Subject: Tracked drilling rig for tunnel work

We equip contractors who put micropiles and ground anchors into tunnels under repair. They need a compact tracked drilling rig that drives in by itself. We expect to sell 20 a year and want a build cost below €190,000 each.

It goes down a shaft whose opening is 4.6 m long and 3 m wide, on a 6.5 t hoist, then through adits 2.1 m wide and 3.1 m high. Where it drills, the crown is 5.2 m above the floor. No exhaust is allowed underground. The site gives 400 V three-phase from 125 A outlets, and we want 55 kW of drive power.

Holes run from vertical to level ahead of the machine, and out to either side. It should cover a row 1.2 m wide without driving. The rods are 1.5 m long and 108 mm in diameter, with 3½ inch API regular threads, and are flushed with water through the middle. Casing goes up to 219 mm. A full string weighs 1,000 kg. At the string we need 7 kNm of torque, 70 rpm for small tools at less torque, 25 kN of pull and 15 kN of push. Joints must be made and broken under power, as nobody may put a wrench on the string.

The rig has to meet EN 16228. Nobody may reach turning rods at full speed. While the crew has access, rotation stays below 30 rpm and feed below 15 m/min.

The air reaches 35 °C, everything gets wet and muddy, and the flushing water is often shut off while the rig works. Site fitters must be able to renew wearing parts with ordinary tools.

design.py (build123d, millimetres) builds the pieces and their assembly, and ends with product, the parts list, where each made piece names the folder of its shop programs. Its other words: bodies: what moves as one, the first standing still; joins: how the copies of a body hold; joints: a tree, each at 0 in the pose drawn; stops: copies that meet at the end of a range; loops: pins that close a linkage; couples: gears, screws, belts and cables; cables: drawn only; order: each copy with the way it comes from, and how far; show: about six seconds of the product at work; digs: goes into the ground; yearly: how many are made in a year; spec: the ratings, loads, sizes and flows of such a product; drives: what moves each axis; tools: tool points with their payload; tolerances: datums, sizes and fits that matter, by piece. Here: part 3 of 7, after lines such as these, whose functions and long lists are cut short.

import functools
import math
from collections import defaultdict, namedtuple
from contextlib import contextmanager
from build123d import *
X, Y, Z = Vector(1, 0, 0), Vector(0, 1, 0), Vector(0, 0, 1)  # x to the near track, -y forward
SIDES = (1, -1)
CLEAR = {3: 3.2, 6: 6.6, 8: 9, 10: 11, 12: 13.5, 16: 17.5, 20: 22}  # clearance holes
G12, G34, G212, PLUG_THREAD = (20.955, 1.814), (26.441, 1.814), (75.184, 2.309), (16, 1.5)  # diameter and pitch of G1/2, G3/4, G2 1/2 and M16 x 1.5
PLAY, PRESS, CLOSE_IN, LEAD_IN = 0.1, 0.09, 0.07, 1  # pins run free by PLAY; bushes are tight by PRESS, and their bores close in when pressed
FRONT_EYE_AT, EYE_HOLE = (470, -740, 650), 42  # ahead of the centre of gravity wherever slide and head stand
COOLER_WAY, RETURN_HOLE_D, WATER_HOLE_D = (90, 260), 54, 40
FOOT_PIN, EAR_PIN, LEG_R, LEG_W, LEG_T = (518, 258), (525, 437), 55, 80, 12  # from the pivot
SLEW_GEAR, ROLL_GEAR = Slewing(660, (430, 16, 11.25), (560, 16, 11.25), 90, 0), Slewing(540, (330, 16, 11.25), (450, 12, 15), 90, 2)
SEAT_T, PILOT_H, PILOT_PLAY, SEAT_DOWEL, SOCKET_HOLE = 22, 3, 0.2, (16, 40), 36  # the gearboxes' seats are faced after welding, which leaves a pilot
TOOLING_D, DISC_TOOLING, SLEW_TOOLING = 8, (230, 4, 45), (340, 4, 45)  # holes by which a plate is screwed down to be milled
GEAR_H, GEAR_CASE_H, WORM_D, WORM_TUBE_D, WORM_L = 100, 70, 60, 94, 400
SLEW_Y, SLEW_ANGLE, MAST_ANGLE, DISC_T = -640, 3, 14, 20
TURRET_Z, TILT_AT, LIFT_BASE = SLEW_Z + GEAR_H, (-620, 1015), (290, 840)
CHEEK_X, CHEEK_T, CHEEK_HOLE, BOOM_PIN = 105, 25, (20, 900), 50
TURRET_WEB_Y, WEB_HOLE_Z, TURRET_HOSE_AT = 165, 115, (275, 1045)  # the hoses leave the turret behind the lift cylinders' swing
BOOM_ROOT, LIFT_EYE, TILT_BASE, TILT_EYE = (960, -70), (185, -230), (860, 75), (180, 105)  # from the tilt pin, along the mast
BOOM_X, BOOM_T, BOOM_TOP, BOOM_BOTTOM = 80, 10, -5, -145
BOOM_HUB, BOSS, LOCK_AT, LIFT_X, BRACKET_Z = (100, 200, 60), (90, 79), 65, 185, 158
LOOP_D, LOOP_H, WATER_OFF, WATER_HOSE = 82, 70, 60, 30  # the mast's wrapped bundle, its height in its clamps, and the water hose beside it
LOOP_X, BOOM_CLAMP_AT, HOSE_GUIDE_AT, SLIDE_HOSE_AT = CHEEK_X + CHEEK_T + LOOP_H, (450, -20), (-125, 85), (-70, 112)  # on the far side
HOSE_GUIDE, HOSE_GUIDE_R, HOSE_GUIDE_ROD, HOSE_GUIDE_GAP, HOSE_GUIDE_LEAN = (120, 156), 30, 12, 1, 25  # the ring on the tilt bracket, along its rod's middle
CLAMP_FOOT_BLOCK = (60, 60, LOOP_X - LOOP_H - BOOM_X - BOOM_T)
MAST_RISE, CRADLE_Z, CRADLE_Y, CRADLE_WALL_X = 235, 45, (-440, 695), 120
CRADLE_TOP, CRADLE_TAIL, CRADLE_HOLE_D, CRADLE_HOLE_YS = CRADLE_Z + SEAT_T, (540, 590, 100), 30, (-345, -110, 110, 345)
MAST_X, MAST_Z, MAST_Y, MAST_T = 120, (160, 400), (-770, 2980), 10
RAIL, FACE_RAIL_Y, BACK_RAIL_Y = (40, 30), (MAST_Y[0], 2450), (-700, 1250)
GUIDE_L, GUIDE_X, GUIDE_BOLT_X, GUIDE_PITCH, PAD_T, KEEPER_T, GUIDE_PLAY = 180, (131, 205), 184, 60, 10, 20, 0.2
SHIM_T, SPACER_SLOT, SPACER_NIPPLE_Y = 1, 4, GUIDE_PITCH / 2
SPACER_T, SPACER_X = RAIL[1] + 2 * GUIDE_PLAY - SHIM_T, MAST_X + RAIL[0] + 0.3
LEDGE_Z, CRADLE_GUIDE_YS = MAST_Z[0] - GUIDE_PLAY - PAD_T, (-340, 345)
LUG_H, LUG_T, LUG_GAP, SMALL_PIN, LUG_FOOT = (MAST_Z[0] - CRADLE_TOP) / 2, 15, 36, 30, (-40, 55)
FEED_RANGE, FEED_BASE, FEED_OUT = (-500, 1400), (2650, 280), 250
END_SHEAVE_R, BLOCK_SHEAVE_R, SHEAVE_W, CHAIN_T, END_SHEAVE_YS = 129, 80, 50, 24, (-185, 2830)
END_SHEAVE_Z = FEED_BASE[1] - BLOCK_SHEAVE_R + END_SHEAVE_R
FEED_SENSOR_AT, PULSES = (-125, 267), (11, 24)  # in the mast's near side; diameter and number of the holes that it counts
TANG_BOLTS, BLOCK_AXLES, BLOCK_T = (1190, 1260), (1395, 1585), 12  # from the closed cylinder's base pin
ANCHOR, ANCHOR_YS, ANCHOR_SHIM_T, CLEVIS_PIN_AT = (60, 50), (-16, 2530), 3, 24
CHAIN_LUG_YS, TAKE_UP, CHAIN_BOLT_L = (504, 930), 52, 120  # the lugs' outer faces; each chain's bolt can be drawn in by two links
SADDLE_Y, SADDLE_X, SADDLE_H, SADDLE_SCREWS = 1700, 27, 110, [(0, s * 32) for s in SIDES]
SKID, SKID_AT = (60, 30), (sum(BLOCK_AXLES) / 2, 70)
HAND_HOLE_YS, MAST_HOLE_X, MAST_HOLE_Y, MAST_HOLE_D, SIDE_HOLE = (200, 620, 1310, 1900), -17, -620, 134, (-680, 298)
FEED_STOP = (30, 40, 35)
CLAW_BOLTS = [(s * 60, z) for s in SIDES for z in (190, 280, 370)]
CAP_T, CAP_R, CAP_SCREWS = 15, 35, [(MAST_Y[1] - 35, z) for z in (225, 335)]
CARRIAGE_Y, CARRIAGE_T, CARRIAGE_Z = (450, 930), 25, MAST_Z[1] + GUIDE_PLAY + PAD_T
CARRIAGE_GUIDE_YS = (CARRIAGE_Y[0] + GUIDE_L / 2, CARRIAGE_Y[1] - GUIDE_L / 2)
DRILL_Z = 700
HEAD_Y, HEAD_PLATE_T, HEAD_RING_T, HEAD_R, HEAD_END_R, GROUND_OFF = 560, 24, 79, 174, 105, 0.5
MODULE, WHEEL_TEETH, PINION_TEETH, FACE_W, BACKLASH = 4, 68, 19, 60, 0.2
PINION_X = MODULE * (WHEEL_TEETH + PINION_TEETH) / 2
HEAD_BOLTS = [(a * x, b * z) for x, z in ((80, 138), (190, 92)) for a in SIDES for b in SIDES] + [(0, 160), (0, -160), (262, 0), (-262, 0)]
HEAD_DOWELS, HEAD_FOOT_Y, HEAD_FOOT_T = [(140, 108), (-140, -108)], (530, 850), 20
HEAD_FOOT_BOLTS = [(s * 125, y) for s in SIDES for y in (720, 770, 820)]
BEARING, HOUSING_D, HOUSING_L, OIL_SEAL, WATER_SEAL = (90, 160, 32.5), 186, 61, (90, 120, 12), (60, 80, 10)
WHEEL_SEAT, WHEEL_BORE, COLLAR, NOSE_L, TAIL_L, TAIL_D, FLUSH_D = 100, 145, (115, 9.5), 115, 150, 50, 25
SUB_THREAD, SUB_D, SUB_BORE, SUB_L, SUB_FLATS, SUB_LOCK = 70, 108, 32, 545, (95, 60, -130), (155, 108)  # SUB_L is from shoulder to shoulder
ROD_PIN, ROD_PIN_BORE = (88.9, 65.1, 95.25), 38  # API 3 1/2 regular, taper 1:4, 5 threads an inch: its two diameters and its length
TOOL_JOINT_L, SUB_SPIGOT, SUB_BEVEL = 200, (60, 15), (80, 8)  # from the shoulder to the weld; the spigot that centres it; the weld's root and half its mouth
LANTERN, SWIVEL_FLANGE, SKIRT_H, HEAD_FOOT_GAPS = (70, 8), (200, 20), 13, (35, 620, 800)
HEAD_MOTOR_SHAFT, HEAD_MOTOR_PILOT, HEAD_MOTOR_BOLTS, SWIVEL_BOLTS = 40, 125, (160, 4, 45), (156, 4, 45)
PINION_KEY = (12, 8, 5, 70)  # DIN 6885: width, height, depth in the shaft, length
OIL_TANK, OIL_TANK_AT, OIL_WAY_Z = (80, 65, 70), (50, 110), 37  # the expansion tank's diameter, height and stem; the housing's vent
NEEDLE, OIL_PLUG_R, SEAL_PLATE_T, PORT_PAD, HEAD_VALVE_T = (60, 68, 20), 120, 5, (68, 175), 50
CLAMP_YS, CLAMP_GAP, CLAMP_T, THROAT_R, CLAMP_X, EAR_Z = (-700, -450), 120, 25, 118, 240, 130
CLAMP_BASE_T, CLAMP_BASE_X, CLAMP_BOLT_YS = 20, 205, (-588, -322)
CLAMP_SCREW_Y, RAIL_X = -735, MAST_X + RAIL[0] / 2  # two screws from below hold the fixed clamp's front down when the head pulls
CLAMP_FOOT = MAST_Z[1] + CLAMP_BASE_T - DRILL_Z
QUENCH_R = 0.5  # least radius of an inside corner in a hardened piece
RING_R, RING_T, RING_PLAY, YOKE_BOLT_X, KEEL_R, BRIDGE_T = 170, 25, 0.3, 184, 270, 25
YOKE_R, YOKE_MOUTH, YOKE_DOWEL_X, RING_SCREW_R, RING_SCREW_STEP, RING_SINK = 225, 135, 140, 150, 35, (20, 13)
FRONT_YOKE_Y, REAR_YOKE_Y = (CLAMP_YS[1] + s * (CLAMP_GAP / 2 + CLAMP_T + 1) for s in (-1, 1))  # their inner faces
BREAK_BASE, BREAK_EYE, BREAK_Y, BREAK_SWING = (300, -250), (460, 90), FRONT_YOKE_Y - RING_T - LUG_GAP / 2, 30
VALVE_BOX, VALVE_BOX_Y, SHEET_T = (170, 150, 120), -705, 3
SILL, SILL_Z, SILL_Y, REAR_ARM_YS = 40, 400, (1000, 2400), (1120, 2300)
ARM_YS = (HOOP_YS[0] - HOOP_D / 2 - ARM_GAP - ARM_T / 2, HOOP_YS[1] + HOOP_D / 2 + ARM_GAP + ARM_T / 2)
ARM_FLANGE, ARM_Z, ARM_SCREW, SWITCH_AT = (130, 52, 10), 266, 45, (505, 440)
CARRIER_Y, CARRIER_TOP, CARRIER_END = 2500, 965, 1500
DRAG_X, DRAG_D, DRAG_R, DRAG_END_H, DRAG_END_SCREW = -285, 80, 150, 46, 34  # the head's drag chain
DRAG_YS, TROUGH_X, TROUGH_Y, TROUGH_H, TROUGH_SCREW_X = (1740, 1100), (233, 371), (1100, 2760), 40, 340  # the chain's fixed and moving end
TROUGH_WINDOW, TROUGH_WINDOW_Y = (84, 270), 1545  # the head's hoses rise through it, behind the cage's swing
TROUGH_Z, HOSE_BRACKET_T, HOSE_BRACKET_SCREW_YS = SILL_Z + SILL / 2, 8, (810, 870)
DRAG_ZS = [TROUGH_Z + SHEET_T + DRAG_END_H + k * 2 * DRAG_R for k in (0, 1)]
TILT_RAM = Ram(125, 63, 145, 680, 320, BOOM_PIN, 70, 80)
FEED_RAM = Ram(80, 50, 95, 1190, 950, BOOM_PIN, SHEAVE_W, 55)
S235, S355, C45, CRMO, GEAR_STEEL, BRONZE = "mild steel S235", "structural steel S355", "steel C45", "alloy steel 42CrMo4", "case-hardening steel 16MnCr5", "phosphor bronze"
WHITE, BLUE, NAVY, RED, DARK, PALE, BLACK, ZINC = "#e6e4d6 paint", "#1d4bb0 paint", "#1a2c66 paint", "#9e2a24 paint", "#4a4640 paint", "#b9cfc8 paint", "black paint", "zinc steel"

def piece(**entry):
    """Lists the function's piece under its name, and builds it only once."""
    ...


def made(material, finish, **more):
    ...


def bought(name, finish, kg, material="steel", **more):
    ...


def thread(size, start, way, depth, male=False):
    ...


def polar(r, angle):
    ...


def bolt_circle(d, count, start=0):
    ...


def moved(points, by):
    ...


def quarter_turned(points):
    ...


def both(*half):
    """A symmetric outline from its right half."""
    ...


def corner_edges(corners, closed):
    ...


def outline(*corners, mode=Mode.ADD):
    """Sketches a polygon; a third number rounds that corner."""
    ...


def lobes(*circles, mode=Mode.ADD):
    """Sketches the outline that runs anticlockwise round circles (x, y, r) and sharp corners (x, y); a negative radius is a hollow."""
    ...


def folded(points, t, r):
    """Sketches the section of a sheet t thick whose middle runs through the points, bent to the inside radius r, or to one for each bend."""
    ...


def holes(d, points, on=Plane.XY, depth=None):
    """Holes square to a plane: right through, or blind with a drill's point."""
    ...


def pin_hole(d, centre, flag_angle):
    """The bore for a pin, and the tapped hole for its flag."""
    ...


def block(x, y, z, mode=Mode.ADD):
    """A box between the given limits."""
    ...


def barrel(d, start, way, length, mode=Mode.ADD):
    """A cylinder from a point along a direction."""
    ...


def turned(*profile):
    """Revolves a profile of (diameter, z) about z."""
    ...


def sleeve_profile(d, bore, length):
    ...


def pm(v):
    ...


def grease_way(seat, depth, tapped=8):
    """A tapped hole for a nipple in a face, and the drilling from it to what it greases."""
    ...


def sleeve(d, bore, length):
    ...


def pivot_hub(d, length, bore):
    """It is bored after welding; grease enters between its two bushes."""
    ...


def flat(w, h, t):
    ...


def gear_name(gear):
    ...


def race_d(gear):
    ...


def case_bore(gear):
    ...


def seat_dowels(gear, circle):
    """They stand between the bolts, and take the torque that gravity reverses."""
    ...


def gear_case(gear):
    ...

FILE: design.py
def gear_ring(gear):
    race, d = race_d(gear) + PILOT_PLAY, gear.d - 28
    with BuildPart() as p:
        turned((race, 16), (d, 16), (d, GEAR_H), (race, GEAR_H), (race, 57), (race + 24, 45), (race, 33))
        for x, y in bolt_circle(*gear.outer):
            barrel(16, (x, y, GEAR_H), -Z, 32, Mode.SUBTRACT)
        for x, y in seat_dowels(gear, gear.outer):
            barrel(SEAT_DOWEL[0], (x, y, GEAR_H), -Z, SEAT_DOWEL[1] / 2 + 2, Mode.SUBTRACT)
    return p.part


@piece(bought="ISO2338 16x40")
def make_seat_dowel():
    with BuildPart() as p:
        barrel(SEAT_DOWEL[0], (0, 0, 0), Z, SEAT_DOWEL[1])
    return p.part


def gear_worm():
    with BuildPart() as p:
        barrel(WORM_D, (-99.5, 0, 0), X, 199)
        barrel(40, (-179, 0, 0), X, 179 + WORM_L / 2 + 120)
    return p.part


def gear_motor(ports=1):
    with BuildPart() as p:
        block((0, 16), pm(45), pm(45))
        barrel(88, (0, 0, 0), X, 215)
        block((150, 205), pm(32), (0, ports * 47))
        barrel(40.1, (0, 0, 0), X, 121, Mode.SUBTRACT)
    return p.part


def ring_threads(gear):
    return [thread(16, (x, y, GEAR_H), -Z, 32) for x, y in bolt_circle(*gear.outer)]


@bought(gear_name(SLEW_GEAR), BLUE, 58, "ductile iron")
def make_slew_case():
    return gear_case(SLEW_GEAR)


@bought(gear_name(SLEW_GEAR), BLUE, 72, threads=ring_threads(SLEW_GEAR))
def make_slew_ring():
    return gear_ring(SLEW_GEAR)


@bought(gear_name(SLEW_GEAR), "steel", 7)
def make_slew_worm():
    return gear_worm()


@bought(gear_name(SLEW_GEAR), BLUE, 11.5, "cast iron")
def make_slew_motor():
    return gear_motor()


@bought(gear_name(ROLL_GEAR), BLUE, 44, "ductile iron")
def make_roll_case():
    return gear_case(ROLL_GEAR)


@bought(gear_name(ROLL_GEAR), BLUE, 50, threads=ring_threads(ROLL_GEAR))
def make_roll_ring():
    return gear_ring(ROLL_GEAR)


@bought(gear_name(ROLL_GEAR), "steel", 7)
def make_roll_worm():
    return gear_worm()


@bought(gear_name(ROLL_GEAR), BLUE, 11.5, "cast iron")
def make_roll_motor():
    """Its ports look away from the cradle, which sweeps over it."""
    return gear_motor(-1)


# Turret, boom and tilt bracket


def on_turret(point):
    """A point of the boom, in the turret's (y, z)."""
    q = Vector(*point).rotate(Axis.Z, MAST_ANGLE)
    return TILT_AT[0] + q.X, TILT_AT[1] + q.Y


@made(S355, BLUE)
def make_turret_disc():
    with BuildPart() as p:
        with BuildSketch():
            Circle(305)
        extrude(amount=SEAT_T)
        barrel(race_d(SLEW_GEAR), (0, 0, 0), -Z, PILOT_H)
        holes(170, [(0, 0)])
        holes(CLEAR[16], bolt_circle(*SLEW_GEAR.outer))
        holes(SOCKET_HOLE, bolt_circle(SLEW_GEAR.inner[0], 6, 30))  # as the turret slews, a socket reaches every inner bolt
        holes(TOOLING_D, bolt_circle(*DISC_TOOLING))
    return p.part


@made(S355, BLUE)
def make_turret_cheek():
    foot = TURRET_Z + SEAT_T
    with BuildPart() as p:
        with BuildSketch():
            lobes((-205, foot), (205, foot), (*LIFT_BASE, 62), (*on_turret(BOOM_ROOT), 88), (-205, foot + 40))
        extrude(amount=CHEEK_T)
        pin_hole(BOOM_PIN, on_turret(BOOM_ROOT), 240)
        holes(BOSS[0] + 0.4, [LIFT_BASE])
        holes(100, [CHEEK_HOLE])
        holes(70, [TURRET_HOSE_AT])
    return p.part


@made(S355, BLUE)
def make_turret_web():
    with BuildPart() as p:
        with BuildSketch():
            outline(*both((CHEEK_X, 0), (CHEEK_X, 220)))
        extrude(amount=15)
        holes(110, [(0, WEB_HOLE_Z)])
    return p.part


@made(S355, BLUE)
def make_turret_tie():
    """With the web it boxes in the bosses of the lift cylinders."""
    return flat(2 * CHEEK_X, 160, 15)


@made(S355, BLUE)
def make_lift_boss():
    with BuildPart() as p:
        turned(*sleeve_profile(BOSS[0], BOOM_PIN, BOSS[1]))
        holes(12, [(0, LOCK_AT)], Plane.YZ.offset(BOSS[0] / 2), BOSS[0] / 2)  # for the screw that locks the pin
    return p.part


@made(S355, BLUE)
def make_lift_tie():
    """It joins the boom's two bosses, and takes the bending of the cylinders that stand outside them."""
    with BuildPart() as p:
        with BuildSketch():
            Circle(BOSS[0] / 2)
            Circle(BOSS[0] / 2 - 18, mode=Mode.SUBTRACT)
        extrude(amount=2 * BOOM_X)
    return p.part


@made(S355, BLUE)
def make_boom_side():
    with BuildPart() as p:
        with BuildSketch():
            lobes((0, 0, 75), (*LIFT_EYE, 68), (430, -320, -160), (*BOOM_ROOT, 85), (170, 75, -60))
        extrude(amount=BOOM_T)
        holes(BOOM_HUB[0] + 0.4, [(0, 0), BOOM_ROOT])
        holes(BOSS[0] + 0.4, [LIFT_EYE])
    return p.part


BOOM_WEB_Y = (110, 900)


@made(S355, BLUE)
def make_boom_flange():
    return flat(2 * BOOM_X, BOOM_WEB_Y[1] - BOOM_WEB_Y[0], BOOM_T)


@made(S355, BLUE)
def make_boom_bulkhead():
    with BuildPart() as p:
        with BuildSketch():
            Rectangle(2 * BOOM_X, BOOM_TOP - BOOM_BOTTOM - 2 * BOOM_T)
        extrude(amount=BOOM_T)
        holes(70, [(0, 0)])
    return p.part


@made(S355, BLUE)
def make_boom_hub():
    return pivot_hub(*BOOM_HUB)


@made(S355, BLUE)
def make_tilt_lug():
    """It stands on the boom's top, and its tail on the hub."""
    (y, z), (u, v) = TILT_BASE, BOOM_ROOT
    with BuildPart() as p:
        with BuildSketch():
            lobes((y - 70, BOOM_TOP), (BOOM_WEB_Y[1] + 2, BOOM_TOP), (u - 36, v + 20), (u + 26, v + 20), (u + 50, v + 55), (y + 70, z, 22), (y, z, 55))
            with Locations(BOOM_ROOT):
                Circle(BOOM_HUB[0] / 2 + 0.2, mode=Mode.SUBTRACT)
        extrude(amount=CHEEK_T)
        pin_hole(BOOM_PIN, TILT_BASE, 0)
    return p.part


@made(S355, BLUE)
def make_bracket_cheek():
    with BuildPart() as p:
        with BuildSketch():
            lobes((0, 0, 72), (TILT_EYE[0] + 5, TILT_EYE[1] - 10, 58), (232, BRACKET_Z), (-225, BRACKET_Z), (-225, BRACKET_Z - 25), (-190, 0, -70))
        extrude(amount=CHEEK_T)
        pin_hole(BOOM_PIN, (0, 0), 100)
        pin_hole(BOOM_PIN, TILT_EYE, 180)
        holes(WATER_HOLE_D, [SLIDE_HOSE_AT])  # the slide's hoses pass here to the roll gearbox's bore
    return p.part


@bought("twin hose clamp 82 and 30, split body with flared bores, on a weld plate", "black plastic", 0.9, "steel and PP")
def make_loop_clamp():
    with BuildPart() as p:
        block(pm(20), pm(CLAMP_FOOT_BLOCK[1] / 2), (0, 8))
        with BuildSketch(Plane.YZ):
            lobes((-28, 8), (28, 8), (0, LOOP_H, LOOP_D / 2 + 11), (0, LOOP_H + WATER_OFF, WATER_HOSE / 2 + 11), (0, LOOP_H, LOOP_D / 2 + 11))
        extrude(amount=20, both=True)
        holes(LOOP_D, [(0, LOOP_H)], Plane.YZ)
        holes(WATER_HOSE, [(0, LOOP_H + WATER_OFF)], Plane.YZ)
        chamfer([e for e in p.edges().filter_by(GeomType.CIRCLE) if e.is_closed], 1.5)
    return p.part


@made(S235, BLUE)
def make_clamp_foot():
    return flat(*CLAMP_FOOT_BLOCK)


def hose_guide_line():
    (w, h), r, foot = HOSE_GUIDE, HOSE_GUIDE_R, HOSE_GUIDE_ROD / 2
    return both((HOSE_GUIDE_GAP / 2, foot), (w / 2, foot, r), (w / 2, foot + h, r))


@made(S235, BLUE)
def make_hose_guide():
    """The mast's hoses slide and swing in it; the side where its ends meet is welded along the bracket's cheek."""
    path = Wire(corner_edges(hose_guide_line(), False))
    with BuildPart() as p:
        with BuildSketch(Plane(path @ 0, z_dir=path % 0)):
            Circle(HOSE_GUIDE_ROD / 2)
        sweep(path=path)
    return p.part


@made(S355, BLUE)
def make_tilt_eye_lug():
    with BuildPart() as p:
        with BuildSketch():
            lobes((TILT_EYE[0] - 120, BRACKET_Z), (*TILT_EYE, 58), (TILT_EYE[0] + 58, BRACKET_Z))
        extrude(amount=CHEEK_T)
        holes(BOOM_PIN, [TILT_EYE])
    return p.part


@made(S355, BLUE)
def make_bracket_disc():
    with BuildPart() as p:
        with BuildSketch():
            Circle(ROLL_GEAR.d / 2)
            outline(*both((TILT_RAM.tube / 2 - 12, TILT_EYE[0] + 70, 5), (TILT_RAM.tube / 2 - 12, ROLL_GEAR.d)), mode=Mode.SUBTRACT)  # room for the tilt cylinder
        extrude(amount=SEAT_T)
        barrel(case_bore(ROLL_GEAR) - PILOT_PLAY, (0, 0, SEAT_T), Z, PILOT_H)
        holes(170, [(0, 0)])
        holes(16, bolt_circle(*ROLL_GEAR.inner))
        holes(SEAT_DOWEL[0], quarter_turned(seat_dowels(ROLL_GEAR, ROLL_GEAR.inner)))
        holes(TOOLING_D, bolt_circle(*DISC_TOOLING))
    return p.part


# Cradle, and the guides that it shares with the carriage

GUIDE_BOLTS = [(GUIDE_BOLT_X, k * GUIDE_PITCH) for k in (-1, 0, 1)]


def guide_plate(inner, t, d, slot=0):
    with BuildPart() as p:
        with BuildSketch():
            outline((inner, -GUIDE_L / 2), (GUIDE_X[1], -GUIDE_L / 2), (GUIDE_X[1], GUIDE_L / 2), (inner, GUIDE_L / 2))
            with Locations(*GUIDE_BOLTS):
                SlotOverall(d + slot, d, mode=Mode.SUBTRACT) if slot else Circle(d / 2, mode=Mode.SUBTRACT)
        extrude(amount=t)
    return p.part


@made(BRONZE, "bronze")
def make_guide_pad():
    return guide_plate(GUIDE_X[0], PAD_T, CLEAR[16])


@made(BRONZE, "bronze")
def make_guide_spacer():
    """It is set against the rail's edge on its slots, and carries the grease there."""
    with BuildPart() as p:
        add(guide_plate(SPACER_X, SPACER_T, CLEAR[16], SPACER_SLOT))
        grease_way(Plane((GUIDE_X[1], SPACER_NIPPLE_Y, SPACER_T / 2), z_dir=X), GUIDE_X[1] - SPACER_X)
    return p.part


@made("stainless steel 304", "stainless steel")
def make_guide_shim():
    """It sets the play on the rail; a thinner one takes up the pads' wear."""
    return guide_plate(SPACER_X + 2, SHIM_T, CLEAR[16])


@made(S355, BLUE)
def make_guide_keeper():
    return guide_plate(GUIDE_X[0], KEEPER_T, CLEAR[16])


@made(S355, BLUE)
def make_cradle_ledge():
    return guide_plate(CRADLE_WALL_X, KEEPER_T, 16)


CRADLE_SEAT_W = 80

@made(S355, BLUE)
def make_cradle_base():
    pilot = race_d(ROLL_GEAR)
    with BuildPart() as p:
        with BuildSketch(Plane.XY.offset(-PILOT_H)):
            outline(*both((185, CRADLE_Y[0] - 10, 15), (185, CRADLE_TAIL[0], 60), (CRADLE_WALL_X + DISC_T + 10, CRADLE_Y[1] + 10, 15)))
            Circle(255)
        extrude(amount=PILOT_H + SEAT_T)
        with BuildSketch():  # the roll ring's seat
            Circle(pilot / 2 + CRADLE_SEAT_W)
            Circle(pilot / 2, mode=Mode.SUBTRACT)
        extrude(amount=-PILOT_H, mode=Mode.SUBTRACT)
        holes(170, [(0, 0)])
        holes(CLEAR[16], bolt_circle(*ROLL_GEAR.outer))
        holes(SEAT_DOWEL[0], quarter_turned(seat_dowels(ROLL_GEAR, ROLL_GEAR.outer)))
        holes(SOCKET_HOLE, bolt_circle(ROLL_GEAR.inner[0], 2))  # as the mast rolls, a socket reaches every inner bolt
        holes(TOOLING_D, bolt_circle(*DISC_TOOLING))
    return p.part


@made(S355, BLUE)
def make_cradle_wall():
    """Its low tail runs on past the slide cylinder's lugs."""
    (front, rear), (a, b, low), top = CRADLE_Y, CRADLE_TAIL, LEDGE_Z - KEEPER_T
    with BuildPart() as p:
        with BuildSketch():
            outline((front, CRADLE_TOP), (rear, CRADLE_TOP), (rear, low), (b, low, 40), (a, top, 40), (front, top))
        extrude(amount=DISC_T)
        holes(CRADLE_HOLE_D, [(y, (CRADLE_TOP + top) / 2) for y in CRADLE_HOLE_YS])
    return p.part


@made(S355, BLUE)
def make_cradle_tie():
    """It backs the slide cylinder's lugs from wall to wall."""
    with BuildPart() as p:
        with BuildSketch():
            outline(*both((CRADLE_WALL_X, CRADLE_TOP), (CRADLE_WALL_X, CRADLE_TAIL[2]), (50, LEDGE_Z - KEEPER_T, 40)))
        extrude(amount=DISC_T)
    return p.part


@made(S355, BLUE)
def make_clevis_lug():
    with BuildPart() as p:
        with BuildSketch():
            lobes((LUG_FOOT[0], -LUG_H), (LUG_FOOT[1], -LUG_H), (LUG_FOOT[1], -10), (40, 0, 15), (0, 0, 30))
        extrude(amount=LUG_T)
        pin_hole(SMALL_PIN, (0, 0), 0)
    return p.part


# Mast and feed

MAST_PINS = [(END_SHEAVE_YS[0], END_SHEAVE_Z), (END_SHEAVE_YS[1], END_SHEAVE_Z), FEED_BASE]
MAST_FLAGS = (180, 0, 180)
MAST_IN, MAST_MID = MAST_X - MAST_T, sum(MAST_Z) / 2
ANCHOR_Z, ANCHOR_SCREWS = FEED_BASE[1] + BLOCK_SHEAVE_R, [(s * 16, -8) for s in SIDES]


@made(S355, WHITE)
def make_mast_side():
    with BuildPart() as p:
        with BuildSketch():
            outline((MAST_Y[0], MAST_Z[0]), (MAST_Y[1], MAST_Z[0]), (MAST_Y[1], MAST_Z[1]), (MAST_Y[0], MAST_Z[1]))
            with Locations(*[(y, MAST_MID) for y in HAND_HOLE_YS]):
                SlotOverall(220, 90, mode=Mode.SUBTRACT)  # hand holes
        extrude(amount=MAST_T)
        for centre, angle in zip(MAST_PINS, MAST_FLAGS):
            pin_hole(BOOM_PIN, centre, angle)
        holes(90, [SIDE_HOLE])
        holes(12, [FEED_SENSOR_AT])
        holes(CLEAR[12], [q for y in ANCHOR_YS for q in moved(ANCHOR_SCREWS, (y, ANCHOR_Z))] + moved(SADDLE_SCREWS, (SADDLE_Y, FEED_BASE[1])))
        holes(12, CAP_SCREWS)
        holes(10, [(y + s * ARM_SCREW, ARM_Z) for y in (*ARM_YS, *REAR_ARM_YS, CARRIER_Y) for s in SIDES])
    return p.part


@made(S355, WHITE)
def make_mast_face():
    with BuildPart() as p:
        with BuildSketch():
            outline(*both((MAST_IN, MAST_Y[0]), (MAST_IN, MAST_Y[1]), (SHEAVE_W / 2 + 8, MAST_Y[1]), (SHEAVE_W / 2 + 8, END_SHEAVE_YS[1] - 140, 15)))
            with Locations((0, END_SHEAVE_YS[0] - 5)):
                RectangleRounded(196, 290, 15, mode=Mode.SUBTRACT)
        extrude(amount=MAST_T)
    return p.part


@made(S355, WHITE)
def make_mast_back():
    with BuildPart() as p:
        with BuildSketch():
            outline(*both((MAST_IN, MAST_Y[0]), (MAST_IN, MAST_Y[1])))
        extrude(amount=MAST_T)
        holes(MAST_HOLE_D, [(MAST_HOLE_X, MAST_HOLE_Y)])  # the hoses come in here
    return p.part


@made(S355, "steel")
def make_face_rail():
    with BuildPart() as p:
        block(pm(RAIL[0] / 2), FACE_RAIL_Y, (0, RAIL[1]))
        holes(16, [(0, y) for y in CLAMP_BOLT_YS])
        holes(CLEAR[16], [(0, CLAMP_SCREW_Y)])
    return p.part


@made(S355, "steel")
def make_back_rail():
    with BuildPart() as p:
        block(pm(RAIL[0] / 2), BACK_RAIL_Y, (0, RAIL[1]))
    return p.part


@made(S355, WHITE)
def make_feed_stop():
    return flat(*FEED_STOP)


@made(S355, PALE)
def make_foot_plate():
    with BuildPart() as p:
        with BuildSketch():
            outline(*both((MAST_X + 25, MAST_Z[0] - 20, 15), (MAST_X + 25, MAST_Z[1])))
        extrude(amount=DISC_T)
        holes(70, [(0, MAST_MID)])
        holes(16, CLAW_BOLTS)
    return p.part


@made(S355, PALE)
def make_claw_plate():
    """Both claws are welded to it; it is bolted on, so that they can be renewed."""
    with BuildPart() as p:
        with BuildSketch():
            outline(*both((130, 150, 10), (130, 395, 10)))
        extrude(amount=DISC_T)
        holes(70, [(0, MAST_MID)])
        holes(CLEAR[16], CLAW_BOLTS)
    return p.part


@made(S355, PALE)
def make_foot_claw():
    with BuildPart() as p:
        with BuildSketch():
            teeth = [q for k in range(4) for q in ((-190, 395 - 80 * k, 5), (-125, 355 - 80 * k, 8))][:-1]
            outline((-DISC_T, 150), (-DISC_T, 395), *teeth)
        extrude(amount=CHEEK_T)
        holes(28, [(-95, 363)])
    return p.part


@made(S355, WHITE)
def make_mast_cap():
    with BuildPart() as p:
        with BuildSketch(Plane.XY.offset(MAST_Z[0] + 35)):
            folded(both((MAST_X + CAP_T / 2, MAST_Y[1] - 60), (MAST_X + CAP_T / 2, MAST_Y[1] + CAP_R + CAP_T / 2)), CAP_T, CAP_R)
        extrude(amount=170)
        holes(CLEAR[12], CAP_SCREWS, Plane.YZ)
    return p.part


@made(S355, DARK)
def make_lifting_eye():
    with BuildPart() as p:
        with BuildSketch():
            lobes((0, -55), (60, 0, 42), (0, 55))
        extrude(amount=DISC_T)
        holes(EYE_HOLE, [(60, 0)])
    return p.part


def sheave(r):
    rim, tread, bore, w, lip, c = 2 * r + 8, 2 * r - CHAIN_T, BOOM_PIN + 10, SHEAVE_W, 4, LEAD_IN
    with BuildPart() as p:
        turned((bore + 2 * c, 0), (rim - 2 * c, 0), (rim, c), (rim, lip), (tread, lip), (tread, w - lip), (rim, w - lip), (rim, w - c), (rim - 2 * c, w), (bore + 2 * c, w), (bore, w - c), (bore, c))
    return p.part


@made(C45, "blackened steel")
def make_end_sheave():
    """The feed's speed sensor counts the holes in the foot sheave's face."""
    d, count = PULSES
    with BuildPart() as p:
        add(sheave(END_SHEAVE_R))
        holes(d, bolt_circle(2 * math.dist(FEED_SENSOR_AT, (END_SHEAVE_YS[0], END_SHEAVE_Z)), count), Plane.XY.offset(SHEAVE_W), 8)
    return p.part


@made(C45, "blackened steel")
def make_block_sheave():
    return sheave(BLOCK_SHEAVE_R)


FEED_SENSOR = (MAST_X - SHEAVE_W / 2 - 2, 45)  # its length inside and outside the mast's face


@bought("two-channel speed sensor M12 x 1, 24 V 1 W, 93 under its lock nut, IP67, with plug", "stainless steel", 0.12, "stainless steel", threads=[thread((12, 1), (0, 0, 0), -Z, MAST_T, True)])
def make_feed_sensor():
    """It reads the foot sheave, which the chain turns as fast as the head feeds."""
    deep, out = FEED_SENSOR
    with BuildPart() as p:
        with BuildSketch():
            RegularPolygon(8.5, 6, major_radius=False)
        extrude(amount=6)
        turned((0, -deep), (12, -deep), (12, 20), (15, 20), (15, out), (0, out))
    return p.part


@bought("self-lubricating bronze bush with graphite plugs, 50 x 60 x 50", "bronze", 0.34, "bronze")
def make_sheave_bush():
    return sleeve(BOOM_PIN + 10 + PRESS, BOOM_PIN + CLOSE_IN, SHEAVE_W)


@made(S355, ZINC)
def make_mast_sleeve():
    return sleeve(62, BOOM_PIN + 0.5, MAST_IN - SHEAVE_W / 2 - 1)


@made(S355, DARK)
def make_block_plate():
    skid = (MAST_Z[1] - MAST_Z[0]) / 2 - MAST_T - 1
    with BuildPart() as p:
        with BuildSketch():
            half = [(TANG_BOLTS[0] - 38, 45), (TANG_BOLTS[1] + 20, 45), (BLOCK_AXLES[0] - 20, skid, 20), (BLOCK_AXLES[1], skid, 20), (BLOCK_AXLES[1] + 50, 40)]
            outline(*[(u, -v, *r) for u, v, *r in half], *reversed(half))
        extrude(amount=BLOCK_T)
        holes(CLEAR[20], [(u, 0) for u in TANG_BOLTS])
        for u in BLOCK_AXLES:
            pin_hole(BOOM_PIN, (u, 0), 90)
    return p.part


@made(S355, DARK)
def make_block_skid():
    """It keeps the block, and so the rod's end, in the middle of the mast."""
    return flat(*SKID, MAST_IN - SHEAVE_W / 2 - BLOCK_T - 2)


@made(S355, ZINC)
def make_barrel_saddle():
    """Two of them hold the feed cylinder near its gland, against buckling; the notch passes the cylinder's ports."""
    with BuildPart() as p:
        block((SADDLE_X, MAST_IN), pm(SADDLE_H / 2), pm(CHEEK_T / 2))
        holes(FEED_RAM.tube + 0.4, [(0, 0)])
        block((0, FEED_RAM.tube / 2 + 14), pm(14), pm(CHEEK_T), Mode.SUBTRACT)
        holes(12, [(z, y) for y, z in SADDLE_SCREWS], Plane.YZ.offset(MAST_IN), 26)
    return p.part


@made(S355, ZINC)
def make_chain_anchor():
    """A bar across the mast; it is cut short of the welded box, and shimmed."""
    half = MAST_IN - ANCHOR_SHIM_T
    with BuildPart() as p:
        block(pm(half), pm(ANCHOR[0] / 2), pm(ANCHOR[1] / 2))
        holes(20, [(0, 0)], Plane.XZ)
        for s in SIDES:
            holes(12, [(s * y, z) for y, z in ANCHOR_SCREWS], Plane((s * half, 0, 0), x_dir=Y * s, z_dir=X * s), 26)
    return p.part


@made("stainless steel 304", "stainless steel")
def make_anchor_shim():
    """It is picked from 2 to 4 thick, to suit the box as it is welded and painted."""
    with BuildPart() as p:
        add(flat(*ANCHOR, ANCHOR_SHIM_T))
        holes(CLEAR[12], ANCHOR_SCREWS)
    return p.part


def chain_end(stud):
    with BuildPart() as p:
        barrel(20, (0, 0, 0), -Z, stud)
        block(pm(28), pm(14), (0, CLEVIS_PIN_AT + 12))
        block(pm(18), pm(14), (CLEVIS_PIN_AT - 13, CLEVIS_PIN_AT + 12), Mode.SUBTRACT)
        barrel(9.5, (-28, 0, CLEVIS_PIN_AT), X, 56)
    return p.part


@bought("leaf chain anchor bolt M20 x 120, grade 10.9, for chain BL844", ZINC, 0.6, threads=[thread(20, (0, 0, 0), -Z, CHAIN_BOLT_L, True)])
def make_chain_bolt():
    return chain_end(CHAIN_BOLT_L)


@bought("leaf chain anchor bolt M20 x 30, grade 10.9, for chain BL844", ZINC, 0.4, threads=[thread(20, (0, 0, 0), -Z, 30, True)])
def make_chain_clevis():
    return chain_end(30)


@made(S355, BLUE)
def make_carriage_plate():
    with BuildPart() as p:
        with BuildSketch():
            outline(*both((GUIDE_X[1], CARRIAGE_Y[0], 8), (GUIDE_X[1], CARRIAGE_Y[1], 8)))
        extrude(amount=CARRIAGE_T)
        holes(16, HEAD_FOOT_BOLTS + [(s * x, y + v) for s in SIDES for y in CARRIAGE_GUIDE_YS for x, v in GUIDE_BOLTS])
        holes(10, [(-y, CARRIAGE_T / 2) for y in HOSE_BRACKET_SCREW_YS], Plane((-GUIDE_X[1], 0, 0), x_dir=-Y, z_dir=-X), 26)
    return p.part


@made(S355, BLUE)
def make_hose_bracket():
    """It carries the drag chain's moving end, behind the head."""
    t, x, y, top = HOSE_BRACKET_T, -GUIDE_X[1] - HOSE_BRACKET_T / 2, DRAG_YS[1], DRAG_ZS[1] - DRAG_END_H
    front, rear = HOSE_BRACKET_SCREW_YS[0] - 25, HOSE_BRACKET_SCREW_YS[1] + 50
    with BuildPart() as p:
        with BuildSketch(Plane.XZ.offset(-front)):
            folded([(x, CARRIAGE_Z - 5), (x, top - t / 2), (DRAG_X - 50, top - t / 2)], t, 2 * t)
        extrude(amount=front - y - 40)
        with BuildSketch(Plane.YZ):
            outline((front, CARRIAGE_Z - 5), (rear, CARRIAGE_Z - 5), (y + 40, top - 90), (y + 40, top), (y - 40, top), (y - 40, top - 60), (front, CARRIAGE_Z + 50))
        extrude(amount=2 * DRAG_X, mode=Mode.INTERSECT)
        holes(CLEAR[10], [(v, CARRIAGE_Z + CARRIAGE_T / 2) for v in HOSE_BRACKET_SCREW_YS], Plane.YZ)
        holes(CLEAR[8], [(DRAG_X + s * DRAG_END_SCREW, y) for s in SIDES], Plane.XY.offset(top))
    return p.part


@made(S235, RED)
def make_hose_trough():
    (inner, outer), z = TROUGH_X, TROUGH_Z + SHEET_T / 2
    with BuildPart() as p:
        with BuildSketch(Plane.XZ.offset(-TROUGH_Y[1])):
            folded([(-outer, TROUGH_Z + TROUGH_H), (-outer, z), (-inner, z), (-inner, TROUGH_Z + TROUGH_H)], SHEET_T, SHEET_T)
        extrude(amount=TROUGH_Y[1] - TROUGH_Y[0])
        with BuildSketch(Plane.XY.offset(TROUGH_Z)), Locations((DRAG_X, TROUGH_WINDOW_Y)):
            RectangleRounded(*TROUGH_WINDOW, 15)
        extrude(amount=SHEET_T, mode=Mode.SUBTRACT)
        holes(CLEAR[8], [(-TROUGH_SCREW_X, y) for y in REAR_ARM_YS] + [(DRAG_X + s * DRAG_END_SCREW, DRAG_YS[0]) for s in SIDES])
    return p.part


@bought("end clamp with strain relief for a round drag chain 80", "black plastic", 0.15, "PA6", threads=[thread(8, (s * DRAG_END_SCREW, 0, 0), Z, 16) for s in SIDES])
def make_drag_chain_end():
    with BuildPart() as p:
        with BuildSketch(Plane.XZ):
            lobes((-DRAG_END_H + 4, 0), (DRAG_END_H - 4, 0), (0, DRAG_END_H, DRAG_END_H - 1))
        extrude(amount=20, both=True)
        holes(DRAG_D, [(0, DRAG_END_H)], Plane.XZ)
        for s in SIDES:
            barrel(8, (s * DRAG_END_SCREW, 0, 0), Z, 16, Mode.SUBTRACT)
    return p.part


CHAIN_Z = END_SHEAVE_Z + END_SHEAVE_R


@made(S355, BLUE)
def make_chain_lug():
    top = CARRIAGE_Z + CARRIAGE_T
    with BuildPart() as p:
        with BuildSketch():
            lobes((-60, top), (60, top), (0, CHAIN_Z + 5, 30))
        extrude(amount=CHEEK_T)
        holes(CLEAR[20], [(0, CHAIN_Z)])
    return p.part


# Rotary head: its axis is z, which points to the mast's top

HEAD_FOOT_Z = CARRIAGE_Z + CARRIAGE_T + HEAD_FOOT_T
HEAD_MOTOR_SCREWS = [q for s in SIDES for q in moved(bolt_circle(*HEAD_MOTOR_BOLTS), (s * PINION_X, 0))]


def head_outline():
    lobes((PINION_X, 0, HEAD_END_R), (0, 0, HEAD_R), (-PINION_X, 0, HEAD_END_R), (0, 0, HEAD_R))


@made(S355, BLUE)
def make_head_front():
    foot = HEAD_FOOT_Z - DRILL_Z
    with BuildPart() as p:
        with BuildSketch():
            lobes((170, foot), (PINION_X, 0, HEAD_END_R), (0, 0, HEAD_R), (-PINION_X, 0, HEAD_END_R), (-170, foot))
        extrude(amount=HEAD_PLATE_T)
        holes(HOUSING_D, [(0, 0)])
        holes(12, HEAD_BOLTS)
        holes(8, HEAD_DOWELS)
        holes(PLUG_THREAD[0], [(0, -OIL_PLUG_R)])  # drain
        holes(40, [(0, foot)])  # the chain's bolt passes here as it is drawn in
        for s in SIDES:
            barrel(NEEDLE[1], (s * PINION_X, 0, HEAD_PLATE_T), -Z, NEEDLE[2], Mode.SUBTRACT)
    return p.part


@made(S355, BLUE)
def make_head_ring():
    with BuildPart() as p:
        with BuildSketch():
            head_outline()
            Circle(146, mode=Mode.SUBTRACT)
            SlotCenterToCenter(2 * PINION_X, 124, mode=Mode.SUBTRACT)
        extrude(amount=HEAD_RING_T)
        holes(CLEAR[12], HEAD_BOLTS)
        holes(8, HEAD_DOWELS)
    return p.part


@made(S355, BLUE)
def make_head_cover():
    with BuildPart() as p:
        with BuildSketch():
            head_outline()
        extrude(amount=HEAD_PLATE_T)
        holes(HOUSING_D, [(0, 0)])
        holes(HEAD_MOTOR_PILOT, [(s * PINION_X, 0) for s in SIDES])
        holes(CLEAR[12], HEAD_BOLTS)
        holes(12, HEAD_MOTOR_SCREWS, Plane.XY.offset(HEAD_PLATE_T), 18.5)  # blind, so that no oil passes
        holes(PLUG_THREAD[0], [OIL_TANK_AT])  # for the expansion tank
        holes(8, HEAD_DOWELS)
    return p.part


@bought("taper screw plug DIN906 M16x1.5, steel, hexagon socket 8", "blackened steel", 0.012, threads=[thread(PLUG_THREAD, (0, 0, 0), -Z, 10, True)])
def make_oil_plug():
    with BuildPart() as p:
        barrel(PLUG_THREAD[0], (0, 0, 0), -Z, 10)
        with BuildSketch():
            RegularPolygon(4, 6, major_radius=False)
        extrude(amount=-5, mode=Mode.SUBTRACT)
    return p.part


@bought("breather plug M16 x 1.5 with check valve 0.3 bar, tight in any position", "brass", 0.04, "brass", threads=[thread(PLUG_THREAD, (0, 0, 0), -Z, 10, True)])
def make_breather():
    with BuildPart() as p:
        with BuildSketch():
            RegularPolygon(10, 6, major_radius=False)
        extrude(amount=8)
        barrel(PLUG_THREAD[0], (0, 0, -10), Z, 28)
    return p.part


OIL_FILLER = (0, OIL_TANK[0] / 2 + 8, OIL_TANK[2] + OIL_TANK[1] - 14)


@bought("gear oil expansion tank 0.3 L with sight glass and vent port, on a stem M16 x 1.5", "aluminium", 0.35, "aluminium",
        threads=[thread(PLUG_THREAD, (0, 0, 0), -Z, 12, True), thread(PLUG_THREAD, OIL_FILLER, -Y, 10)])
def make_expansion_tank():
    """The head is filled to its sight glass, which stands above the upper bearing and its seal when the mast is upright."""
    d, h, stem = OIL_TANK
    with BuildPart() as p:
        with BuildSketch():
            RegularPolygon(11, 6, major_radius=False)
        extrude(amount=10)
        turned((0, -12), (PLUG_THREAD[0], -12), (PLUG_THREAD[0], stem), (d, stem), (d, stem + h), (0, stem + h))
        barrel(20, (0, 0, stem + 20), Y, d / 2 + 4)  # sight glass
        barrel(24, OIL_FILLER, -Y, 20)
        barrel(d - 4, (0, 0, stem + 2), Z, h - 4, Mode.SUBTRACT)
        barrel(10, (0, 0, -12), Z, stem + 20, Mode.SUBTRACT)
        barrel(PLUG_THREAD[0], OIL_FILLER, -Y, 20, Mode.SUBTRACT)
        barrel(5, (0, 0, OIL_FILLER[2]), -X, d, Mode.SUBTRACT)
    return p.part


@made(S355, BLUE)
def make_head_foot():
    (front, rear), (half, front_gap, rear_gap) = HEAD_FOOT_Y, HEAD_FOOT_GAPS  # the gaps are for the chains' bolts and nuts
    with BuildPart() as p:
        with BuildSketch():
            outline(*both((half, front_gap, 15), (half, front), (185, front, 15), (185, rear, 15), (half, rear), (half, rear_gap, 15)))
        extrude(amount=HEAD_FOOT_T)
        holes(CLEAR[16], HEAD_FOOT_BOLTS)
    return p.part


@made(S355, BLUE)
def make_head_gusset():
    with BuildPart() as p:
        with BuildSketch():
            outline((0, 0), (240, 0), (240, 15), (110, 62), (0, 62))
        extrude(amount=DISC_T)
    return p.part


OIL_WAY_L, OIL_WAY_TAP = 44, 12


@made(C45, BLUE)
def make_bearing_housing():
    """Its flange lies below z = 0, against the inside of the case, and takes the bearing's thrust."""
    d, end, seat = HOUSING_D + 0.08, HOUSING_L - 8, BEARING[2]
    with BuildPart() as p:
        turned((BEARING[1] + 2, -8), (200, -8), (200, 0), (d, 0), (d, end - 2), (d - 3, end), (OIL_SEAL[1] + 2, end), (OIL_SEAL[1], end - 1), (OIL_SEAL[1], end - OIL_SEAL[2]),
               (104, end - OIL_SEAL[2]), (104, seat + 3), (142, seat + 3), (142, seat), (BEARING[1] - 0.04, seat), (BEARING[1] - 0.04, -7))  # the cup's seat is N7
        holes(10, bolt_circle(*SWIVEL_BOLTS), Plane.XY.offset(end), 15)
        grease_way(Plane((0, d / 2, OIL_WAY_Z), z_dir=Y), OIL_WAY_L, OIL_WAY_TAP)  # between bearing and seal: the upper housing vents by it, the lower one drains
    return p.part


TAPER_BEARING = "taper roller bearing 30218, 90 x 160 x 32.5"


@bought(TAPER_BEARING, "ground steel", 0.825, "bearing steel 100Cr6")
def make_bearing_cup():
    with BuildPart() as p:
        turned((132.7, 0), (BEARING[1] - 3, 0), (BEARING[1], 1.5), (BEARING[1], 26), (147.6, 26))
    return p.part


@bought(TAPER_BEARING, "ground steel", 1.675, "bearing steel 100Cr6")
def make_bearing_cone():
    with BuildPart() as p:
        turned((BEARING[0], 2.5), (106, 2.5), (106, 5), (135.4, 5), (147.4, 26), (120, 29), (120, BEARING[2]), (BEARING[0] + 4, BEARING[2]), (BEARING[0], BEARING[2] - 2))
    return p.part


def lip_seal(bore, d, w):
    with BuildPart() as p:
        turned((d, 0), (d, w), (bore, w), (bore, 2), (bore + 5, 2), (bore + 5, w - 3), (d - 5, w - 3), (d - 5, 0))
    return p.part


@bought("rotary shaft seal 90 x 120 x 12, type AS, nbr", "black rubber", 0.11, "rubber NBR")
def make_oil_seal():
    return lip_seal(*OIL_SEAL)


@bought("rotary shaft seal 60 x 80 x 10 for pressure, nbr", "black rubber", 0.04, "rubber NBR")
def make_water_seal():
    return lip_seal(*WATER_SEAL)


@bought("drawn cup needle bearing HK6020, 60 x 68 x 20", "ground steel", 0.105, "bearing steel 100Cr6")
def make_needle_bearing():
    return sleeve(NEEDLE[1] + 0.06, NEEDLE[0] + 0.05, NEEDLE[2])


SUB_THREAD_L, WHEEL_Z = 60, COLLAR[1]
TAIL_Z = HEAD_RING_T + HOUSING_L - 9


@made(CRMO, "chrome", threads=[thread(SUB_THREAD, (0, 0, -NOSE_L), Z, SUB_THREAD_L)])
def make_spindle():
    """The sub screws into its nose; the wash sleeve slides on its tail, and a cross pin drives it."""
    d, tail, end, step = BEARING[0] + 0.02, TAIL_D - 0.04, HEAD_RING_T + TAIL_L, WHEEL_Z + FACE_W
    box = SUB_THREAD_L + 12 - NOSE_L
    with BuildPart() as p:
        turned((SUB_THREAD, -NOSE_L), (d - 4, -NOSE_L), (d, 3 - NOSE_L), (d, 0), (COLLAR[0], 0), (COLLAR[0], WHEEL_Z), (WHEEL_SEAT, WHEEL_Z), (WHEEL_SEAT, step - 1), (WHEEL_SEAT - 1, step), (d, step),
               (d, TAIL_Z - 3), (d - 4, TAIL_Z), (tail, TAIL_Z), (tail, end - 3), (tail - 4, end), (FLUSH_D, end), (FLUSH_D, box), (SUB_THREAD, box))
        barrel(SLEEVE_PIN[0], (0, -TAIL_D, TAIL_Z + SLEEVE_PIN[2]), Y, 2 * TAIL_D, Mode.SUBTRACT)
    return p.part


WASH_SLEEVE_L = HEAD_RING_T + TAIL_L - TAIL_Z
SLEEVE_PIN, SLEEVE_GROOVE = (6, 55, 78), (54.6, 4)  # the pin's diameter, length and height on the sleeve; diameter and depth of the O-ring's recess in the sleeve's lower end


@made("stainless steel 420", "ground steel")
def make_wash_sleeve():
    """The water seals run on it, and it is renewed with them."""
    d, w = SLEEVE_GROOVE
    with BuildPart() as p:
        add(sleeve(WATER_SEAL[0], TAIL_D, WASH_SLEEVE_L))
        barrel(d, (0, 0, 0), Z, w, Mode.SUBTRACT)
        fillet([e for e in p.edges().filter_by(GeomType.CIRCLE) if abs(e.radius - d / 2) < 0.01], QUENCH_R)
        barrel(SLEEVE_PIN[0] + 0.2, (0, -TAIL_D, SLEEVE_PIN[2]), Y, 2 * TAIL_D, Mode.SUBTRACT)
    return p.part


@bought("O-ring 50 x 3, nbr", "black rubber", 0.002, "rubber NBR")
def make_sleeve_ring():
    return sleeve(SLEEVE_GROOVE[0], TAIL_D - 0.04, SLEEVE_GROOVE[1] - 1)  # as it is squeezed


@bought("parallel pin 6 x 55, stainless", "stainless steel", 0.012, "stainless steel")
def make_sleeve_pin():
    with BuildPart() as p:
        barrel(SLEEVE_PIN[0], (0, 0, 0), Z, SLEEVE_PIN[1])
    return p.part


@bought("self-centring locking assembly 100 x 145, 14 kNm", "steel", 3.2)
def make_locking_assembly():
    with BuildPart() as p:
        turned(*sleeve_profile(WHEEL_BORE + 0.04, WHEEL_SEAT - 0.04, 47))  # its screws have spread it
        for x, y in bolt_circle((WHEEL_SEAT + WHEEL_BORE) / 2, 12):
            barrel(18, (x, y, 47), Z, 12)
    return p.part


def spur_gear(teeth):
    """Involute teeth of 20 degrees; the middle of a tooth lies on +x."""
    r, pressure = MODULE * teeth / 2, math.radians(20)
    base, root, tip = r * math.cos(pressure), r - 1.25 * MODULE, r + MODULE
    foot = root + 0.45 * MODULE
    start = max(base, foot)

    def half(q):
        a = math.acos(min(base / q, 1))
        return math.degrees((math.pi * MODULE / 2 - BACKLASH) / (2 * r) + math.tan(pressure) - pressure - math.tan(a) + a)

    blend = 0.72 * (180 / teeth - half(start))
    edges, radii = [], [start + (tip - start) * f for f in (0, 0.1, 0.3, 0.6, 1)]
    for k in range(teeth):
        a, step = 360 * k / teeth, 360 / teeth
        for s in SIDES:
            edges.append(Edge.make_spline([Vector(*polar(q, a + s * half(q))) for q in radii]))
            if start > foot:
                edges.append(Edge.make_line(polar(foot, a + s * half(start)), polar(start, a + s * half(start))))
            edges.append(Edge.make_three_point_arc(*[polar(root + (foot - root) * u, a + s * (half(start) + blend * v)) for u, v in ((1, 0), (0.3, 0.3), (0, 1))]))
        edges.append(Edge.make_three_point_arc(polar(tip, a - half(tip)), polar(tip, a), polar(tip, a + half(tip))))
        edges.append(Edge.make_three_point_arc(polar(root, a + half(start) + blend), polar(root, a + step / 2), polar(root, a + step - half(start) - blend)))
    with BuildPart() as p:
        with BuildSketch():
            add(Face(Wire.combine(edges)[0]))
        extrude(amount=FACE_W)
    return p.part


def gear_bore(d, low):
    c = LEAD_IN
    with BuildPart() as p:
        turned((0, low), (d + 2 * c, low), (d, low + c), (d, FACE_W - c), (d + 2 * c, FACE_W), (0, FACE_W))
    return p.part


@made(GEAR_STEEL, "steel")
def make_head_wheel():
    with BuildPart() as p:
        add(spur_gear(WHEEL_TEETH))
        add(gear_bore(WHEEL_BORE, 0), mode=Mode.SUBTRACT)
    return p.part


JOURNAL_L, JOURNAL_ROOT = WHEEL_Z + NEEDLE[2] - 1, 2
KEYWAY_TOP = HEAD_MOTOR_SHAFT / 2 + PINION_KEY[1] - PINION_KEY[2] + QUENCH_R


@made(GEAR_STEEL, "steel")
def make_head_pinion():
    """Its journal runs in a needle bearing, so that the teeth don't hang on the motor's shaft."""
    d, c = NEEDLE[0], LEAD_IN
    with BuildPart() as p:
        add(spur_gear(PINION_TEETH))
        turned((0, -JOURNAL_L), (d - 2 * c, -JOURNAL_L), (d, c - JOURNAL_L), (d, -JOURNAL_ROOT), (d + 2 * JOURNAL_ROOT, 0), (0, 0))
        add(gear_bore(HEAD_MOTOR_SHAFT, -JOURNAL_L), mode=Mode.SUBTRACT)
        with BuildSketch(Plane.XY.offset(-JOURNAL_L)), Locations((KEYWAY_TOP / 2, 0)):
            RectangleRounded(KEYWAY_TOP, PINION_KEY[0], QUENCH_R)
        extrude(amount=JOURNAL_L + FACE_W, mode=Mode.SUBTRACT)
    return p.part


@made(C45, "steel")
def make_wheel_spacer():
    """It is faced at assembly, to leave the bearings 0.05 of end float."""
    return sleeve(COLLAR[0], BEARING[0] + 0.3, HEAD_RING_T - WHEEL_Z - FACE_W)


HEAD_MOTOR, MOTOR_NOSE = "orbital hydraulic motor 400 cm3, 1150 Nm at 200 bar, 40 mm keyed shaft, pilot 125, with speed sensor 24 V", HEAD_PLATE_T + HEAD_RING_T - WHEEL_Z
SPEED_SENSOR = (85, 70)  # its end from the axis, and from the flange
PAD_SCREWS = [(s * 25, PORT_PAD[1]) for s in SIDES]


@bought(HEAD_MOTOR, NAVY, 20, "cast iron", threads=[thread(10, (x, PORT_PAD[0], z), -Y, 18) for x, z in PAD_SCREWS])
def make_head_motor():
    with BuildPart() as p:
        with BuildSketch():
            RectangleRounded(143, 143, 15)
        extrude(amount=18)
        barrel(120, (0, 0, 0), Z, 215)
        barrel(HEAD_MOTOR_PILOT - PLAY, (0, 0, 0), -Z, 10)
        block(pm(40), (0, PORT_PAD[0]), (PORT_PAD[1] - 35, PORT_PAD[1] + 35))
        barrel(18, (0, 0, SPEED_SENSOR[1]), Y, SPEED_SENSOR[0])
        barrel(50.1, (0, 0, -10), Z, 130, Mode.SUBTRACT)
        holes(CLEAR[12], bolt_circle(*HEAD_MOTOR_BOLTS))
        for x, z in PAD_SCREWS:
            barrel(10, (x, PORT_PAD[0], z), -Y, 18, Mode.SUBTRACT)
    return p.part


@bought(HEAD_MOTOR, "steel", 3)
def make_head_motor_shaft():
    (w, h, deep, length), d, shoulder = PINION_KEY, HEAD_MOTOR_SHAFT + 0.04, FACE_W - MOTOR_NOSE
    end = shoulder - 82
    with BuildPart() as p:
        turned((0, end), (d - 2, end), (d, end + 1.5), (d, shoulder), (50, shoulder), (50, 119.5), (0, 119.5))
        with BuildSketch(Plane((HEAD_MOTOR_SHAFT / 2 - deep, 0, (shoulder + end) / 2), x_dir=Z, z_dir=X)):
            SlotOverall(length, w)
        extrude(amount=h)
    return p.part


HEAD_VALVE_SCREWS = [(s * PINION_X + x, 0) for s in SIDES for x, _ in PAD_SCREWS]


@bought("series-parallel valve for two orbital motors, 130 L/min, set by hand, with cross-line reliefs at 200 bar and a port for their leak oil", ZINC, 10)
def make_head_valve():
    with BuildPart() as p:
        block(pm(PINION_X + 40), pm(35), (0, HEAD_VALVE_T))
        barrel(40, (0, 0, HEAD_VALVE_T), Z, 14)
        block((-10, 70), pm(8), (HEAD_VALVE_T + 14, HEAD_VALVE_T + 22))
        holes(CLEAR[10], HEAD_VALVE_SCREWS)
    return p.part


SWIVEL_L, SWIVEL_Z = TAIL_L - HOUSING_L + 33, HEAD_PLATE_T + HEAD_RING_T + HOUSING_L - 8 + SEAL_PLATE_T


@made(S355, ZINC)
def make_seal_plate():
    """It backs the water seals; what leaks past them leaves by its slot, not into the oil."""
    with BuildPart() as p:
        with BuildSketch():
            Circle(90)
            Circle(WATER_SEAL[0] / 2 + 1, mode=Mode.SUBTRACT)
            Rectangle(6, 100, align=(Align.CENTER, Align.MAX), mode=Mode.SUBTRACT)
        extrude(amount=SEAL_PLATE_T)
        holes(CLEAR[10], bolt_circle(*SWIVEL_BOLTS))
    return p.part


SWIVEL_GREASE_Z, WEEP = WATER_SEAL[2] + LANTERN[1] / 2, (4, -3)


@made("stainless steel 304", "stainless steel")
def make_swivel_housing():
    """Its skirt centres it on the bearing housing."""
    room, d, seals, (rim, t), skirt = SWIVEL_L - 26, WATER_SEAL[1], 2 * WATER_SEAL[2] + LANTERN[1], SWIVEL_FLANGE, HOUSING_D + 0.14
    with BuildPart() as p:
        turned((d + 2, 0), (skirt, 0), (skirt, 1 - SKIRT_H), (skirt + 2, -SKIRT_H), (rim, -SKIRT_H), (rim, t), (120, t), (120, SWIVEL_L - 4), (112, SWIVEL_L),
               (G34[0], SWIVEL_L), (G34[0], room), (66, room), (66, seals), (d, seals), (d, 1.5))
        holes(CLEAR[10], bolt_circle(*SWIVEL_BOLTS))
        grease_way(Plane((0, rim / 2, SWIVEL_GREASE_Z), z_dir=Y), (rim - d) / 2 + 1)
        barrel(WEEP[0], (0, -rim / 2, WEEP[1]), Y, (rim - skirt) / 2 + 1, Mode.SUBTRACT)
    return p.part


@made(BRONZE, "bronze")
def make_lantern_ring():
    """It leads the grease in between the two water seals."""
    (bore, w), d = LANTERN, WATER_SEAL[1] - 0.2
    with BuildPart() as p:
        turned((bore, 0), (d, 0), (d, 2), (d - 4, 2), (d - 4, w - 2), (d, w - 2), (d, w), (bore, w))
        barrel(3, (0, 0, w / 2), Y, d, Mode.SUBTRACT)
    return p.part


@bought("crimped hose end G3/4 male, DN19, with face seal", ZINC, 0.2, threads=[thread(G34, (0, 0, 0), -Z, 20, True)])
def make_water_nipple():
    with BuildPart() as p:
        with BuildSketch():
            RegularPolygon(16, 6, major_radius=False)
        extrude(amount=12)
        turned((0, -20), (G34[0], -20), (G34[0], 15), (35, 15), (35, 55), (0, 55))
        holes(16, [(0, 0)])
    return p.part


SUB_PIN_L = SUB_THREAD_L - 4


def sub_profile():
    """From the tool joint's end to the spindle's."""
    d, neck, seat, weld = BEARING[0] + 0.02, SUB_THREAD - 6, -SUB_LOCK[1] / 2 - 16, TOOL_JOINT_L - SUB_L
    spigot, tip = SUB_SPIGOT[0] - PLAY, weld - SUB_SPIGOT[1] + 1
    return [(SUB_BORE, tip), (spigot - 2 * LEAD_IN, tip), (spigot, tip + LEAD_IN), (spigot, weld), (SUB_BEVEL[0], weld), (SUB_D, weld + SUB_BEVEL[1]), (SUB_D, seat - 9), (d, seat), (d, -2), (d - 4, 0),
            (neck, 0), (neck, 8), (SUB_THREAD, 8), (SUB_THREAD, SUB_PIN_L - 3), (neck, SUB_PIN_L), (SUB_BORE, SUB_PIN_L)]


@made(CRMO, "steel", threads=[thread(SUB_THREAD, (0, 0, 8), Z, SUB_PIN_L - 8, True)])
def make_saver_sub():
    """The stem; a tool joint is butt-welded to it, and is cut off and renewed when its thread is worn."""
    across, length, z = SUB_FLATS
    with BuildPart() as p:
        turned(*sub_profile())
        for s in SIDES:  # flats for a spanner
            block((s * across / 2, s * SUB_D), pm(SUB_D), (z - length / 2, z + length / 2), Mode.SUBTRACT)
    return p.part


@bought("weld-on tool joint, API 3 1/2 regular pin, 108 outside, 38 bore, 200 from shoulder to weld", "steel", 14.9, CRMO)
def make_tool_joint():
    """At the foot of the feed its shoulder stands between the two clamps, and the breakout's dies grip its body."""
    (large, small, length), (socket, depth), top = ROD_PIN, SUB_SPIGOT, TOOL_JOINT_L
    with BuildPart() as p:
        turned((ROD_PIN_BORE, -length), (small, -length), (large, 0), (SUB_D - 4, 0), (SUB_D, 2), (SUB_D, top - SUB_BEVEL[1]), (SUB_BEVEL[0], top),
               (socket + 2 * LEAD_IN, top), (socket, top - LEAD_IN), (socket, top - depth), (ROD_PIN_BORE, top - depth))
    return p.part


@bought("rigid shrink coupling for two shafts of 90, 11 kNm, with its clamp screws", "steel", 10)
def make_sub_lock():
    """It keeps the sub on the spindle when the head reverses."""
    d, length = SUB_LOCK
    with BuildPart() as p:
        turned(*sleeve_profile(d, BEARING[0] - 0.02, length))  # its screws have drawn it tight
        for x, y in bolt_circle(d - 25, 8):
            barrel(18, (x, y, 0), -Z, 12)
    return p.part


@piece(bought="ISO2338 8x40")
def make_dowel():
    with BuildPart() as p:
        barrel(8, (0, 0, 0), Z, 40)
    return p.part


# Clamps: the drill line is z


def throat(r=THROAT_R):
    outline(*both((THROAT_R, 0), (THROAT_R, 300)), mode=Mode.SUBTRACT)
    Circle(r, mode=Mode.SUBTRACT)


CLAMP_SHOULDER = [(CLAMP_X, -90), (CLAMP_X, 90), (205, EAR_Z, 15)]
BRIDGE_X, BRIDGE_Z = (BREAK_EYE[0] - 75, BREAK_EYE[0] + 55), BREAK_EYE[1] + LUG_H
RING_SCREWS = [polar(RING_SCREW_R, k * RING_SCREW_STEP - 90) for k in range(-3, 4)]
RING_TOOLING = [polar(RING_SCREW_R, k * RING_SCREW_STEP - 90) for k in (-2.5, -0.5, 0.5, 2.5)]

YOKE_DOWELS = [(s * YOKE_DOWEL_X, REAR_YOKE_Y + RING_T / 2) for s in SIDES]
YOKE_TOOLING = [polar(YOKE_R - 25, angle - 90) for angle in (-110, -35, 35, 110)]


@made(S355, PALE)
def make_clamp_plate():
    with BuildPart() as p:
        with BuildSketch():
            outline(*both((155, CLAMP_FOOT), (160, -200, 80), *CLAMP_SHOULDER))
            throat()
        extrude(amount=CLAMP_T)
    return p.part


@made(S355, PALE)
def make_throat_rib():
    with BuildPart() as p:
        with BuildSketch():
            SlotArc(Edge.make_circle(165, start_angle=-72, end_angle=5), 44)
        extrude(amount=LEG_T)
    return p.part


@made(S355, BLUE)
def make_breakout_plate():
    with BuildPart() as p:
        with BuildSketch():
            outline(*both((CLAMP_X, -KEEL_R - 1), *CLAMP_SHOULDER[1:]))
            Circle(KEEL_R, mode=Mode.INTERSECT)
            outline((CLAMP_X, -60), (BRIDGE_X[1], BRIDGE_Z - 35), (BRIDGE_X[1], BRIDGE_Z), (300, BRIDGE_Z), (170, EAR_Z), (170, 0))
            throat()
        extrude(amount=CLAMP_T)
        holes(12, RING_SCREWS)
    return p.part


def open_ring(r):
    with BuildPart() as p:
        with BuildSketch():
            Circle(r)
            throat(THROAT_R + 12)
            outline(*both((r, 105), (r, 200)), mode=Mode.SUBTRACT)
        extrude(amount=RING_T)
    return p.part
